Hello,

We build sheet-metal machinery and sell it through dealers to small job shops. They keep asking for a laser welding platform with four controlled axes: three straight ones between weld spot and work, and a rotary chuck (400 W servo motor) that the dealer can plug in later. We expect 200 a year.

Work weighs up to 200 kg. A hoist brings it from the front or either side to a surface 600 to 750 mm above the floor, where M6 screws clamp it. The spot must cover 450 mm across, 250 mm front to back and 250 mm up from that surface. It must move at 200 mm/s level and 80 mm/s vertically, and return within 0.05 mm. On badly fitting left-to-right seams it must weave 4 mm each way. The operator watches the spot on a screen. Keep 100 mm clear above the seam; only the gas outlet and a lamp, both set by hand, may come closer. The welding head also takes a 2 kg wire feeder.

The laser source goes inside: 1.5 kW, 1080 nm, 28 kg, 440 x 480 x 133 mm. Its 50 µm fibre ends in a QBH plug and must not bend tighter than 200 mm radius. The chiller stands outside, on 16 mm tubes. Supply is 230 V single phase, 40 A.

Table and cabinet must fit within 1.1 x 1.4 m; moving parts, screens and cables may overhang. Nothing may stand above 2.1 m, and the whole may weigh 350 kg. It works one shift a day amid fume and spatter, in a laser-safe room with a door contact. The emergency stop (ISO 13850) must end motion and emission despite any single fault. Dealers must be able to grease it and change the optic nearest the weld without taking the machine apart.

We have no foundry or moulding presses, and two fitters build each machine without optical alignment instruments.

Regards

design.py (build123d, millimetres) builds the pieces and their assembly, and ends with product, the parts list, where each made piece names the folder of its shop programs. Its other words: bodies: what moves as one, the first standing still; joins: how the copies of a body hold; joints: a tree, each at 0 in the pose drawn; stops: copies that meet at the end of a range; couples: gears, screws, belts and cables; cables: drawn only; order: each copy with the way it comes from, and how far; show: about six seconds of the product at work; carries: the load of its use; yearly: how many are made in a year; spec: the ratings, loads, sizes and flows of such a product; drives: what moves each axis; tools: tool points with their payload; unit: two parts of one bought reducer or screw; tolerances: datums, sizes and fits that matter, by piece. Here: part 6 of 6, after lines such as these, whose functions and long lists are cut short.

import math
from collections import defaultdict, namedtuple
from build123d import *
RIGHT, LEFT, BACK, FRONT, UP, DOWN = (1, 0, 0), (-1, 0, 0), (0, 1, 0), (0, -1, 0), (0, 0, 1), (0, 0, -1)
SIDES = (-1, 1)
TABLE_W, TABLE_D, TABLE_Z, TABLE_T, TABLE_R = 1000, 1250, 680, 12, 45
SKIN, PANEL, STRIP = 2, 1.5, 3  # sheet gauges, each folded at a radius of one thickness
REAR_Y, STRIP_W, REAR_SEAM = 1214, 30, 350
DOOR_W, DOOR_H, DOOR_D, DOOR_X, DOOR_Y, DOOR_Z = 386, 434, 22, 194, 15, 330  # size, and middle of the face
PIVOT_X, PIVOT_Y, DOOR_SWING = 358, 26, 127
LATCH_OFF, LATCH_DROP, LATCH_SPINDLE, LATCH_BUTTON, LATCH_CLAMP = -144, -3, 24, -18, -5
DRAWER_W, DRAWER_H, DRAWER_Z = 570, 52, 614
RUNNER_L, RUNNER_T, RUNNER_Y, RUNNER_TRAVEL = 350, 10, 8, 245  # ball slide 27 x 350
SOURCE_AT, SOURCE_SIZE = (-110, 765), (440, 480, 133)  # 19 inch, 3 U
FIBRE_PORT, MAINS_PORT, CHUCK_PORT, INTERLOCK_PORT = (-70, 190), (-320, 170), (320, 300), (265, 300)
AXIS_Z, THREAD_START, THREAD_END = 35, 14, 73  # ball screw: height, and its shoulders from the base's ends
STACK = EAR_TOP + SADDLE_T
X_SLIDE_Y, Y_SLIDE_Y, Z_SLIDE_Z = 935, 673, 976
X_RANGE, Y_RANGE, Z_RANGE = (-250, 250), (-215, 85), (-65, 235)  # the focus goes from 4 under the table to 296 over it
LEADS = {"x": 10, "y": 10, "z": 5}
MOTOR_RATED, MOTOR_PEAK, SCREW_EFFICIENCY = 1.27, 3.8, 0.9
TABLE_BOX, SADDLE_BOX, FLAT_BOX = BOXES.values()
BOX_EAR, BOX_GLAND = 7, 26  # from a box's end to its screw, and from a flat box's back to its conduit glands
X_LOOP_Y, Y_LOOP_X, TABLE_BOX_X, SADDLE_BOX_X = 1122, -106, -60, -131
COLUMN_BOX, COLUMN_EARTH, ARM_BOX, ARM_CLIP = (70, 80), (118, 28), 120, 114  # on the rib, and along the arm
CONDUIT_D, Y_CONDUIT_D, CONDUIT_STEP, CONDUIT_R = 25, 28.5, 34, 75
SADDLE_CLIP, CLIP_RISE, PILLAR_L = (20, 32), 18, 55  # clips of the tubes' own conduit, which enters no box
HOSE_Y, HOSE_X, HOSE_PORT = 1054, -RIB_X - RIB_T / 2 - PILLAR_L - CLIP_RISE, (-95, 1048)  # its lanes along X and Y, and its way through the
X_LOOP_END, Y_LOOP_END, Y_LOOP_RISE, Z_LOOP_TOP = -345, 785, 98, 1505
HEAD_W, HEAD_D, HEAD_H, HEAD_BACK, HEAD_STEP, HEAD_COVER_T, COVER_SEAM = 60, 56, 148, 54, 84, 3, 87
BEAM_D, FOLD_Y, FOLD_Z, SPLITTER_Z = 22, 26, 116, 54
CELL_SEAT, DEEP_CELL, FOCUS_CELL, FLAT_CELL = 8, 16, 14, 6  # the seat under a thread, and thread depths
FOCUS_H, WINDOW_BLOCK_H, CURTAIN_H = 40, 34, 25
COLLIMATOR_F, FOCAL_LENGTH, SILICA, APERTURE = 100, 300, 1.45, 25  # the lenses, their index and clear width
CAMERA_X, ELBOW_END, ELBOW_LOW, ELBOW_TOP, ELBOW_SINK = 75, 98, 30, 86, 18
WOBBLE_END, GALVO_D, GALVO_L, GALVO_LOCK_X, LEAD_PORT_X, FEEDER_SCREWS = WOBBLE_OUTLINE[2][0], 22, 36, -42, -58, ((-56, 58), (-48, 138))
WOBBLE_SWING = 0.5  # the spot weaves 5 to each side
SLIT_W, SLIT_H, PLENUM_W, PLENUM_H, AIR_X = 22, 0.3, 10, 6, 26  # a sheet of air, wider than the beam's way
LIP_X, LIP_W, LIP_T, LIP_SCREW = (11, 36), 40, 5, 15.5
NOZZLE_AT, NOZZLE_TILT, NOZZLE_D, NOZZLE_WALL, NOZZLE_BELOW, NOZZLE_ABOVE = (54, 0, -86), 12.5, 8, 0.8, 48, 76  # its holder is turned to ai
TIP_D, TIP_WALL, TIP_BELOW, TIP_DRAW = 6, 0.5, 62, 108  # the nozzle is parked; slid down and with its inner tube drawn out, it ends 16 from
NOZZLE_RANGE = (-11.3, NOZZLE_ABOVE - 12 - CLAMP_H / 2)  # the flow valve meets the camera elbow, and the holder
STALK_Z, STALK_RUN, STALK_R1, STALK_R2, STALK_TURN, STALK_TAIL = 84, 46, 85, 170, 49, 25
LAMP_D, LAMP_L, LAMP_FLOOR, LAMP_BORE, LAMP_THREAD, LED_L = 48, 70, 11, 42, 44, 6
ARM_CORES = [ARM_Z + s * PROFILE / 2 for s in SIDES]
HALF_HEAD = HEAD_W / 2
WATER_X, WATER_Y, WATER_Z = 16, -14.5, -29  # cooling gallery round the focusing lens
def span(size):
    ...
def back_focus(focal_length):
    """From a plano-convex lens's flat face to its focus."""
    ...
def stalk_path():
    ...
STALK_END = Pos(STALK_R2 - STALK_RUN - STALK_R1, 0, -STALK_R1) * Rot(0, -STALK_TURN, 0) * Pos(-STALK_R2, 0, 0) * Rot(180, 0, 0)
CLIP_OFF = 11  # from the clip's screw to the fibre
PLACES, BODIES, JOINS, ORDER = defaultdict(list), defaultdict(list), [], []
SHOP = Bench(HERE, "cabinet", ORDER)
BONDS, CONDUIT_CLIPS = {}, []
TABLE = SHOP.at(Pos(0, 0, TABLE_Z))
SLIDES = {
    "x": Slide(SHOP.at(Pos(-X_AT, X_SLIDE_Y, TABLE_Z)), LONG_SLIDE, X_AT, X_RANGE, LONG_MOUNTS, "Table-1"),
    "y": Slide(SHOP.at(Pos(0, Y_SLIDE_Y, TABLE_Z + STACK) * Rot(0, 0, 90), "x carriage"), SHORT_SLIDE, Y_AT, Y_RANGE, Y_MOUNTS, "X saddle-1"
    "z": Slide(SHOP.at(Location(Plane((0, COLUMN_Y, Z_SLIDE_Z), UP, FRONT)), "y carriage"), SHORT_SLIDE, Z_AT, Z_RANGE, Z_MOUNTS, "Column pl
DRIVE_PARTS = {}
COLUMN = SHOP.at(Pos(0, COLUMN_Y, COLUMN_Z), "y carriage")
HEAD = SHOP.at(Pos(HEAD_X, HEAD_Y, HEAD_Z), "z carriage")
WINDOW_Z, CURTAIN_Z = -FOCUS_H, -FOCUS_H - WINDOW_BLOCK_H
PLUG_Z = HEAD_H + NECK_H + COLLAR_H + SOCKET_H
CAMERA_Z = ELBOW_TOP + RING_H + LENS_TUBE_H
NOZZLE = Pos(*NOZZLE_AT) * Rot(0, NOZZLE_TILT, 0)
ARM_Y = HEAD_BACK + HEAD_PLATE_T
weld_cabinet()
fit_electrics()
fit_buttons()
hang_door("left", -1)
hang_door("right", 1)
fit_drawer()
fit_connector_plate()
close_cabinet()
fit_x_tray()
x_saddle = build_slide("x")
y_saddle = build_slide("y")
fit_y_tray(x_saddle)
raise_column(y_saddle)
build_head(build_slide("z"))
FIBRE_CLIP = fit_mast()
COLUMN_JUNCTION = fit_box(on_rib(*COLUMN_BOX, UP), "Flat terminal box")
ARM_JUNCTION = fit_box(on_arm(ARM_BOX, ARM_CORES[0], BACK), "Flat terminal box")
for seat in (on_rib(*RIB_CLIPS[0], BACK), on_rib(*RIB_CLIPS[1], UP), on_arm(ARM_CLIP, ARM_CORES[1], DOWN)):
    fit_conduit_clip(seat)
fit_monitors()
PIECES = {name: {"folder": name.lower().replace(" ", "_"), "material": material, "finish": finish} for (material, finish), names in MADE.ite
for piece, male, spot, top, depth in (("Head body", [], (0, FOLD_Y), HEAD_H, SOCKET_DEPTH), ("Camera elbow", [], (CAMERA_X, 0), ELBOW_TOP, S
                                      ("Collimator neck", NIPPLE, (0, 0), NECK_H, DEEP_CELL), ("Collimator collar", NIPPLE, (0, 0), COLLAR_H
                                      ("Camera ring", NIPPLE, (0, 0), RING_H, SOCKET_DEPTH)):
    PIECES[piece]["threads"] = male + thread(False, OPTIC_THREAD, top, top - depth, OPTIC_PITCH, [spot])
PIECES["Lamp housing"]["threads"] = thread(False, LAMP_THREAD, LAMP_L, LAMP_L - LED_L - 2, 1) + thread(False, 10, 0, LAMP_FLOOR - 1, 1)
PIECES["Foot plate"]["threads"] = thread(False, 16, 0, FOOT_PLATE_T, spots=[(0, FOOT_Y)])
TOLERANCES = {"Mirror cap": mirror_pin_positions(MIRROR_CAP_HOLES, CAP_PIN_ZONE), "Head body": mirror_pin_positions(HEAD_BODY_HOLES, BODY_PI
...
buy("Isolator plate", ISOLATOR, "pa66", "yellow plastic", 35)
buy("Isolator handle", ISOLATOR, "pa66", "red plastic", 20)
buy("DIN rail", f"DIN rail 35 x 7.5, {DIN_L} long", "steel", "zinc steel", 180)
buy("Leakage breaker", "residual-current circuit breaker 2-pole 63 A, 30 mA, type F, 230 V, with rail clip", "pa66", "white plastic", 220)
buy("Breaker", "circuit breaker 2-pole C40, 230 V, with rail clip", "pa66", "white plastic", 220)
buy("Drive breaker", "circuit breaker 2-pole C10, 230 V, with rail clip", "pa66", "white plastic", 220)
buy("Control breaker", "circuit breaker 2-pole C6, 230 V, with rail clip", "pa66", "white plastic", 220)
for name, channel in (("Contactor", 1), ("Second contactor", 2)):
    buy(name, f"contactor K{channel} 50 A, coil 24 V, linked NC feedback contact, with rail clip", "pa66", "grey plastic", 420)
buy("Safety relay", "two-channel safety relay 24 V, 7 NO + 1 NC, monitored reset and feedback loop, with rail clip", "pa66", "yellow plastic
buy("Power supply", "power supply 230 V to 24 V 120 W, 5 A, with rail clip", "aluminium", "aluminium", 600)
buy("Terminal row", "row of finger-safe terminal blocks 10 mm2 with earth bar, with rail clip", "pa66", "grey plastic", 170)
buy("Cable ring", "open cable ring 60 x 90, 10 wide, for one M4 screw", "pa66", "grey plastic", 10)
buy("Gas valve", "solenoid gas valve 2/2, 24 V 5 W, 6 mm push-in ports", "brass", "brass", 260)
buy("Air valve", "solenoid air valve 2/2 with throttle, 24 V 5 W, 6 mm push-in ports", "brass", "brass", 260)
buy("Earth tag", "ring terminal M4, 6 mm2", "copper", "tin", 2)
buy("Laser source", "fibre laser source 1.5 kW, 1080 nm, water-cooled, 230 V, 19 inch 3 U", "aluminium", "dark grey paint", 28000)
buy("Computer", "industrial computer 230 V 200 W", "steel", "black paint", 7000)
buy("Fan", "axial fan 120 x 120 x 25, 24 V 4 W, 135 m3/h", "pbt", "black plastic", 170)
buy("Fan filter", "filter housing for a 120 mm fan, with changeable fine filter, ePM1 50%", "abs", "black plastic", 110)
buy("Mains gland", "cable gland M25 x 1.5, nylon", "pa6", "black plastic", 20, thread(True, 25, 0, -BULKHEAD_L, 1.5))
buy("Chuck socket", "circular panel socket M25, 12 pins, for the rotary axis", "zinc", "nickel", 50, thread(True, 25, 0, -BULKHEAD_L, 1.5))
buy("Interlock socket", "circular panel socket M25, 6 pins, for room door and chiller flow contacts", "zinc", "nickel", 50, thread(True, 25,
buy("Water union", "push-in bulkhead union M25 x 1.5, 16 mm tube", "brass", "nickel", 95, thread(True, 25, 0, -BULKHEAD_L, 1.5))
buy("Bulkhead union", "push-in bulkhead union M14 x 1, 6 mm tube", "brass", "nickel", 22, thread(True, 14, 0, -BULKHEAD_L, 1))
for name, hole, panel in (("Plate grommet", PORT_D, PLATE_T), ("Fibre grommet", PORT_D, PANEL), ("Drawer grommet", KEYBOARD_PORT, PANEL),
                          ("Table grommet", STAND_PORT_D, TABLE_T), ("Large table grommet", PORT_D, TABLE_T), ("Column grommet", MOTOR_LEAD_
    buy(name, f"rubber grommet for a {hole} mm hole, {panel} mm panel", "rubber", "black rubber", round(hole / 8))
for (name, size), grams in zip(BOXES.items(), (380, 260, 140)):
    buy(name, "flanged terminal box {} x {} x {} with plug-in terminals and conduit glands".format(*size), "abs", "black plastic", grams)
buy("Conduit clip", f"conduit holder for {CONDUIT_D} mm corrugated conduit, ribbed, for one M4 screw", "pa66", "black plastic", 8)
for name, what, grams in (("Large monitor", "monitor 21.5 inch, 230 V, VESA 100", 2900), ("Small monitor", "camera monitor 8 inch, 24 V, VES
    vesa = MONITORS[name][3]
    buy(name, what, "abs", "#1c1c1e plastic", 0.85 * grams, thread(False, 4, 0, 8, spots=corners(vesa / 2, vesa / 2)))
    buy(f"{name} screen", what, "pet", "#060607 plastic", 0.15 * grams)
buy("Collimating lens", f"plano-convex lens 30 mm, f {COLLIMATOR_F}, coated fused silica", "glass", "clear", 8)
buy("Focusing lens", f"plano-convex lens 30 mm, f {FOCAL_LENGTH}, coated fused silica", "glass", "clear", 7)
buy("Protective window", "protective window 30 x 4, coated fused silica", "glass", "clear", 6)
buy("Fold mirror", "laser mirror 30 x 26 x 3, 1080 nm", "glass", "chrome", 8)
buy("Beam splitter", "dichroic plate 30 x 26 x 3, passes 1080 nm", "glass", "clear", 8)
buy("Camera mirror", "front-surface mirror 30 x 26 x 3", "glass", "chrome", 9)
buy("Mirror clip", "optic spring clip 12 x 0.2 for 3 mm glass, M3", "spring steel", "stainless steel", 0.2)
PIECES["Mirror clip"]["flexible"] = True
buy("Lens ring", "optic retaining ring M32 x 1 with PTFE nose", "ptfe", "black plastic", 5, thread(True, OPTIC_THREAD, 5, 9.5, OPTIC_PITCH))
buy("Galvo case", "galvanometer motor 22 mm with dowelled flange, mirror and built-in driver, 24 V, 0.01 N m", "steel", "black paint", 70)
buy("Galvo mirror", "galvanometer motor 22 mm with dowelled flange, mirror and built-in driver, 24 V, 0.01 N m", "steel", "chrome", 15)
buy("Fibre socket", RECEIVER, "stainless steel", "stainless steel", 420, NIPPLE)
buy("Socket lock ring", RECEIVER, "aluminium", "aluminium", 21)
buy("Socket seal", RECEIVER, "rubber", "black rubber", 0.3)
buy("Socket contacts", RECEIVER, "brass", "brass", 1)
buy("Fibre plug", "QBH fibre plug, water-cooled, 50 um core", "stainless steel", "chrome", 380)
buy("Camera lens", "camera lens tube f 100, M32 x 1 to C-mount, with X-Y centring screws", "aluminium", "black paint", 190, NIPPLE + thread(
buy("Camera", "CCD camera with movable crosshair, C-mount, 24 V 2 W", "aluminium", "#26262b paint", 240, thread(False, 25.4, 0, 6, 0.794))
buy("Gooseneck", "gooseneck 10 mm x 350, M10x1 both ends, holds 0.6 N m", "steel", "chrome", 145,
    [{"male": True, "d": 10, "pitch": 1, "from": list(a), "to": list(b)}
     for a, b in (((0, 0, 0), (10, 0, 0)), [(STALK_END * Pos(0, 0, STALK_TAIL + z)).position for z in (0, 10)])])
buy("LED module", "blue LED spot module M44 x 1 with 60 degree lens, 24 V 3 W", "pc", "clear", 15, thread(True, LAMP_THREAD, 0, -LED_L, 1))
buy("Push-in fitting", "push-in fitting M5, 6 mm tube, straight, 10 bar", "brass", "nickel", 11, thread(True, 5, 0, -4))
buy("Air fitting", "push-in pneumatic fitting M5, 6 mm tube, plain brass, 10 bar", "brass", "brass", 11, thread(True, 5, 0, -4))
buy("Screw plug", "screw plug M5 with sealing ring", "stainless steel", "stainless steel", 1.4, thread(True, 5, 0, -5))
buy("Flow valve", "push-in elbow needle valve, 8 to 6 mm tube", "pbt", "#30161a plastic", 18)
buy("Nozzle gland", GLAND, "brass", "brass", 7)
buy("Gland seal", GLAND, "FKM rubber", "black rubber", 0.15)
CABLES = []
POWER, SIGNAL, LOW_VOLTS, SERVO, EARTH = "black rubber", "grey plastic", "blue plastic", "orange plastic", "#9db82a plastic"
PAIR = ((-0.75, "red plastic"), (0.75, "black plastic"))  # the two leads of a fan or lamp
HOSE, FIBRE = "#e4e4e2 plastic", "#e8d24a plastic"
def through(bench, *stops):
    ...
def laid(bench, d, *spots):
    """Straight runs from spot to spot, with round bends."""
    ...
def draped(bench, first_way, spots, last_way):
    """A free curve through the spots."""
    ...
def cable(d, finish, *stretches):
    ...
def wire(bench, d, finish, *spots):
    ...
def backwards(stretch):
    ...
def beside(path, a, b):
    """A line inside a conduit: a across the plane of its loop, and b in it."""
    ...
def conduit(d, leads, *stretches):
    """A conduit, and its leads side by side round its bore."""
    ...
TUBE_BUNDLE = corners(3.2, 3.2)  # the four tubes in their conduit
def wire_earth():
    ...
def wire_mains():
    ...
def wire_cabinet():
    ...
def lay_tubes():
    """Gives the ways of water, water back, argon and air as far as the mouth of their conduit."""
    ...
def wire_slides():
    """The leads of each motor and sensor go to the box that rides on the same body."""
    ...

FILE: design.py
def hang_conduits():
    """Cables go from box to box, in two conduits along X and one along Y and Z. Gives the tubes' ways in their own, which runs from clip to clip."""
    saddle, column, arm = (SHOP.at(body=f"{axis} carriage") for axis in "xyz")

    def x_loop(y, low, high):
        return through(SHOP, ((X_LOOP_END, y, low), LEFT)) + through(saddle, ((X_LOOP_END + 30, y, high), RIGHT))

    def y_loop(x, low, high):
        return through(saddle, ((x, Y_LOOP_END, low), FRONT)) + through(column, ((x, Y_LOOP_END + 30, high), BACK))

    def z_loop(x, back, front):
        radius = (back - front) / 2
        return (through(column, ((x, back, Z_LOOP_TOP - radius), UP), ((x, back - radius, Z_LOOP_TOP), FRONT))
                + through(arm, ((x, front, Z_LOOP_TOP - Z_RANGE[1]), DOWN)))

    def held(clip):
        return through(clip, *[((x, 0, 0), RIGHT) for x in span(SADDLE_CLIP[0])])

    low = TABLE_Z + SKIN + CLIP_RISE
    power, signals = ["24 V", "lamp", "earth"], ["galvo", "video"]
    for s, leads in zip(SIDES, (["encoder", "encoder", "18-core", *signals], ["motor", "motor", "brake", *power])):
        y, high = X_LOOP_Y + s * CONDUIT_STEP / 2, low + 2 * CONDUIT_R
        conduit(CONDUIT_D, leads, through(SHOP, ((TABLE_BOX_X - TABLE_BOX[1] / 2, y, low), LEFT)), x_loop(y, low - 5, high),
                through(saddle, ((SADDLE_BOX_X - SADDLE_BOX[1] / 2, y, high), RIGHT)))
    end = COLUMN_JUNCTION.point(Y_LOOP_RISE - COLUMN_BOX[1], -FLAT_BOX[1] / 2, BOX_GLAND)
    conduit(Y_CONDUIT_D, ["motor", "brake", *power, "encoder", "18-core", *signals],
            through(saddle, ((SADDLE_BOX_X + 15, X_LOOP_Y - SADDLE_BOX[0] / 2, low + STACK + 6), FRONT), ((Y_LOOP_X, X_SLIDE_Y + 40, low + STACK - 3), FRONT)),
            y_loop(Y_LOOP_X, low + STACK - 3, end[2]), through(column, (end, BACK)))
    start, end = COLUMN_JUNCTION.point(FLAT_BOX[0] / 2, 14, BOX_GLAND), ARM_JUNCTION.point(22, -FLAT_BOX[1] / 2, BOX_GLAND)
    conduit(CONDUIT_D, power + signals, through(column, (start, UP)), z_loop(Y_LOOP_X, start[1], end[1]), through(arm, (end, DOWN)))
    table, shelf, tray, heel, rib, head = CONDUIT_CLIPS
    cable(CONDUIT_D, POWER, held(table), x_loop(HOSE_Y, low - 5, shelf.point(0, 0, 0)[2]), held(shelf),
          through(shelf, ((SADDLE_CLIP[0] / 2 + CONDUIT_R, -CONDUIT_R, 0), FRONT)), held(tray), y_loop(HOSE_X, low + STACK - 3, heel.point(0, 0, 0)[2]),
          held(heel), held(rib), z_loop(HOSE_X, rib.point(0, 0, 0)[1], head.point(0, 0, 0)[1]), held(head))
    return [beside(CABLES[-1]["through"], a, b) for a, b in TUBE_BUNDLE]


def wire_head():
    face, top = ARM_Y + ARM_BOX - FLAT_BOX[0] / 2, ARM_CORES[0] + FLAT_BOX[1] / 2
    wire(HEAD, 5, POWER, (LEAD_PORT_X, face, FOLD_Z), (LEAD_PORT_X, GALVO_D / 2, FOLD_Z))
    stalk, path = HEAD.at(Pos(WOBBLE_END, 0, STALK_Z)), stalk_path()
    for y, finish in PAIR:
        cable(1.5, finish, laid(HEAD, 1.5, (LEAD_PORT_X - y, face, STALK_Z), (LEAD_PORT_X - y, y, STALK_Z), (WOBBLE_END, y, STALK_Z)),
              through(stalk.at(Pos(0, y, 0)), *[(path @ (k / 14), path % (k / 14)) for k in range(1, 15)]),
              through(stalk.at(Pos(0, y, 0) * STALK_END), ((0, 0, STALK_TAIL + LAMP_L - LED_L), UP)))
    for k, x in enumerate((CAMERA_X - 10, CAMERA_X + 12)):
        cable(3.5, POWER, draped(HEAD, UP, [(x, 0, CAMERA_Z + 78 + 2 * k), (48 + 6 * k, 0, 312 + 8 * k), (-8, 2, 378 + 8 * k), (-34, 32, 402 + 6 * k), (-42, 76, 378 + 6 * k),
                                          (-44 + 6 * k, 135, 250), (-42 + 8 * k, face + 14, top)], DOWN))


def pipe_head(water, back, argon, air):
    """Each tube comes whole from the cabinet to its fitting."""
    def to_fitting(tube, first_way, spots, fitting=()):
        mouth = Vector(tube[-1][1]) - HEAD.frame.position
        cable(6, HOSE, tube[:-1], backwards([*fitting, *draped(HEAD, first_way, [*spots, mouth], UP)]))

    nipple_z, fitting_y = PLUG_Z + 60, HEAD_D / 2 + 19
    to_fitting(water, BACK, [(WATER_X, fitting_y, WATER_Z), (WATER_X, fitting_y + 20, WATER_Z), (-14, 125, -18), (-78, 166, 30)])
    cable(6, HOSE, draped(HEAD, BACK, [(-WATER_X, fitting_y, WATER_Z), (-28, 88, -14), (-38, 104, 50), (-36, 102, 200), (-30, 100, 360), (-38, 66, 398),
                                       (-48, 32, 365), (-20, FOLD_Y, nipple_z)], RIGHT))
    to_fitting(back, RIGHT, [(20, FOLD_Y, nipple_z), (46, 6, 312), (18, -14, 264), (-30, -12, 204), (-58, 22, 172), (-80, 80, 118), (-102, 146, 78)])
    valve = HEAD.at(NOZZLE * Pos(20, 0, NOZZLE_ABOVE + 11), "nozzle")
    to_fitting(argon, BACK, [(134, 36, -14), (92, 98, -8), (0, 160, 0), (-72, 178, 44)], through(valve, ((0, 0, 0), RIGHT)))
    to_fitting(air, DOWN, [(AIR_X, 0, CURTAIN_Z - CURTAIN_H - LIP_T - 19), (30, 10, -146), (56, 14, -160), (80, 12, -138), (88, 14, -104),
                           (76, 56, -66), (0, 120, -48), (-76, 180, 0)])


def hang_fibre():
    column, arm = (SHOP.at(body=f"{axis} carriage") for axis in "yz")
    over, along = [FIBRE_CLIP.point(x, -CLIP_OFF, 5.3) for x in (66, -10)], FIBRE_CLIP.way(LEFT)
    port_x, port_z = FIBRE_PORT
    cable(8, FIBRE,
          draped(arm, UP, [HEAD.point(0, FOLD_Y, PLUG_Z + 218), (-15, 650, 1602), (44, 735, 1548), (68, 770, 1400), (48, 755, 1285), (-50, 690, 1228),
                           (-100, 682, 1202), (-165, 680, 1122), (-240, 705, 1075)], (-1, 1, -0.3)),
          draped(column, (0.2, 0.4, 1), [(-262, 880, 1225), (-178, 890, 1485), (-141, 885, 1660), (-104, 892, 1795), over[0]], along),
          draped(column, along, [over[1], (98, 990, 1800), (115, 1010, 1560), (88, 1075, 1215)], (-0.15, 0.45, -1)),
          draped(SHOP, DOWN, [(port_x, 1560, 420), (port_x, REAR_Y + 30, port_z)], FRONT),
          through(SHOP, ((port_x, SOURCE_AT[1] + SOURCE_SIZE[1] / 2, port_z), FRONT)))


wire_mains()
wire_cabinet()
wire_earth()
wire_slides()
wire_head()
pipe_head(*[feed + run for feed, run in zip(lay_tubes(), hang_conduits())])
hang_fibre()


# ---- Motion


def thrust(torque, axis):
    return round(2 * math.pi * torque * SCREW_EFFICIENCY / LEADS[axis] * 1000)


FOCUS = HEAD.point(0, 0, -FOCUS_CELL - CELL_SEAT - back_focus(FOCAL_LENGTH))
JOINTS = []
for axis, slide in SLIDES.items():
    bench = slide.bench
    line = {"on": bench.body, "at": bench.point(slide.at, 0, AXIS_Z), "axis": bench.way(RIGHT)}
    JOINTS += [{"name": axis, "type": "slide", "moves": f"{axis} carriage", "range": list(slide.travel), **line},
               {"name": f"{axis} screw", "type": "hinge", "moves": f"{axis} screw", **line}]
JOINTS.append({"name": "wobble", "type": "hinge", "on": "z carriage", "moves": "wobble mirror", "at": HEAD.point(-HALF_HEAD, 0, FOLD_Z), "axis": RIGHT, "range": [-WOBBLE_SWING, WOBBLE_SWING]})
LANCE = {"type": "slide", "at": HEAD.point(*NOZZLE_AT), "axis": HEAD.at(NOZZLE).way(DOWN)}
JOINTS += [{"name": "nozzle", "on": "z carriage", "moves": "nozzle", "range": list(NOZZLE_RANGE), "holds_by": ["Nozzle thumb screw-1", "Gas nozzle-1"], **LANCE},
           {"name": "nozzle tip", "on": "nozzle", "moves": "nozzle tip", "range": [0, TIP_DRAW], "holds_by": ["Gland seal-1", "Nozzle tip-1"], "comes_out": True, **LANCE}]
# A latch's button first pops its lever out, and the lever then turns the cam; one quarter turn
for side, s in (("left", -1), ("right", 1)):
    JOINTS += [{"name": f"{side} door", "type": "hinge", "on": "cabinet", "moves": f"{side} door", "at": [s * PIVOT_X, PIVOT_Y, DOOR_Z], "axis": [0, 0, s],
                "range": [0, DOOR_SWING], "after": {f"{side} latch": 90}, "holds_by": "hand"},
               {"name": f"{side} latch", "type": "hinge", "on": f"{side} door", "moves": f"{side} latch",
                "at": [s * (DOOR_X + LATCH_OFF), DOOR_Y, DOOR_Z + LATCH_DROP + LATCH_SPINDLE], "axis": [0, -s, 0], "range": [0, 90],
                "holds_by": [f"Latch body-{(s + 3) // 2}", f"Latch lever-{(s + 3) // 2}"]}]
JOINTS.append({"name": "drawer", "type": "slide", "on": "cabinet", "moves": "drawer", "at": [0, 0, DRAWER_Z], "axis": FRONT, "range": [0, RUNNER_TRAVEL], "comes_out": True})

product = {
    "name": "Four-axis laser welding platform",  # the fourth is a plug-in rotary chuck; only its drive and socket are built in
    "yearly": 200,
    "pieces": PIECES,
    "bodies": dict(BODIES),
    "tolerances": TOLERANCES,
    "joins": JOINS,
    "joints": JOINTS,
    "stops": [*[{"joint": "nozzle", "at": at, "between": ["Flow valve-1", stop]} for at, stop in zip(NOZZLE_RANGE, ("Camera elbow-1", "Nozzle holder-1"))],
              {"joint": "nozzle tip", "at": 0, "between": ["Nozzle tip-1", "Flow valve-1"]}],
    "couples": [{"follows": f"{axis} screw", "drive": axis, "ratio": -360 / lead, "unit": True,
                 "between": [f"{axis.upper()} ball screw-1", f"{axis.upper()} ball nut-1"]} for axis, lead in LEADS.items()],
    "drives": [*[{"joint": axis, "by": DRIVE_PARTS[axis], "rated": thrust(MOTOR_RATED, axis), "peak": thrust(MOTOR_PEAK, axis), "speed": speed, "brake": axis == "z"}
                 for axis, speed in (("x", 250), ("y", 250), ("z", 100))],
               {"joint": "wobble", "by": ["Galvo case-1", "Galvo mirror-1"], "rated": 0.01, "peak": 0.04, "speed": 600}],
    "tools": [{"on": "Head body-1", "at": FOCUS, "payload_kg": 2}],  # a wire feeder or seam tracker on the head
    "cables": CABLES,
    "order": ORDER,  # the cabinet is wired before panels and table go on; cables have no steps
    "carries": [{"on": ["Table-1"], "newtons": 2000}],
    "show": [{"move": {"nozzle": NOZZLE_RANGE[1], "nozzle tip": TIP_DRAW}, "seconds": 0.6}, {"move": {"x": -160, "y": -180, "z": 95}, "seconds": 1.1},
             {"move": {"z": -60}, "seconds": 1.6}, {"light": True, "seconds": 0.3},
             {"move": {"x": 160, "wobble": WOBBLE_SWING}, "seconds": 2.4, "steady": True}, {"move": {"y": -20, "wobble": -WOBBLE_SWING}, "seconds": 1.2, "steady": True},
             {"light": False, "seconds": 0.2}, {"move": {"x": 0, "y": 0, "z": 0, "wobble": 0}, "seconds": 0.8}],
    "spec": {"grams": 280000,  # an estimate, with the laser source and without the chiller
             "volts": 230, "watts": 7800,
             "flows": [{"of": "water", "bar": 3, "bore": 2.5, **{port: HEAD.point(s * WATER_X, HEAD_D / 2 + 17, WATER_Z) for port, s in (("in", 1), ("out", -1))}},
                       {"of": "air", "bar": 5, "bore": 2.5, "in": HEAD.point(AIR_X, 0, CURTAIN_Z - CURTAIN_H - LIP_T - 17), "out": HEAD.point(AIR_X, 0, CURTAIN_Z - CURTAIN_H + PLENUM_H / 2)},
                       {"of": "argon", "bar": 2, "bore": 4, "in": HEAD.at(NOZZLE).point(18, 0, NOZZLE_ABOVE + 11), "out": HEAD.at(NOZZLE).point(0, 0, 2 - TIP_BELOW)}]}}
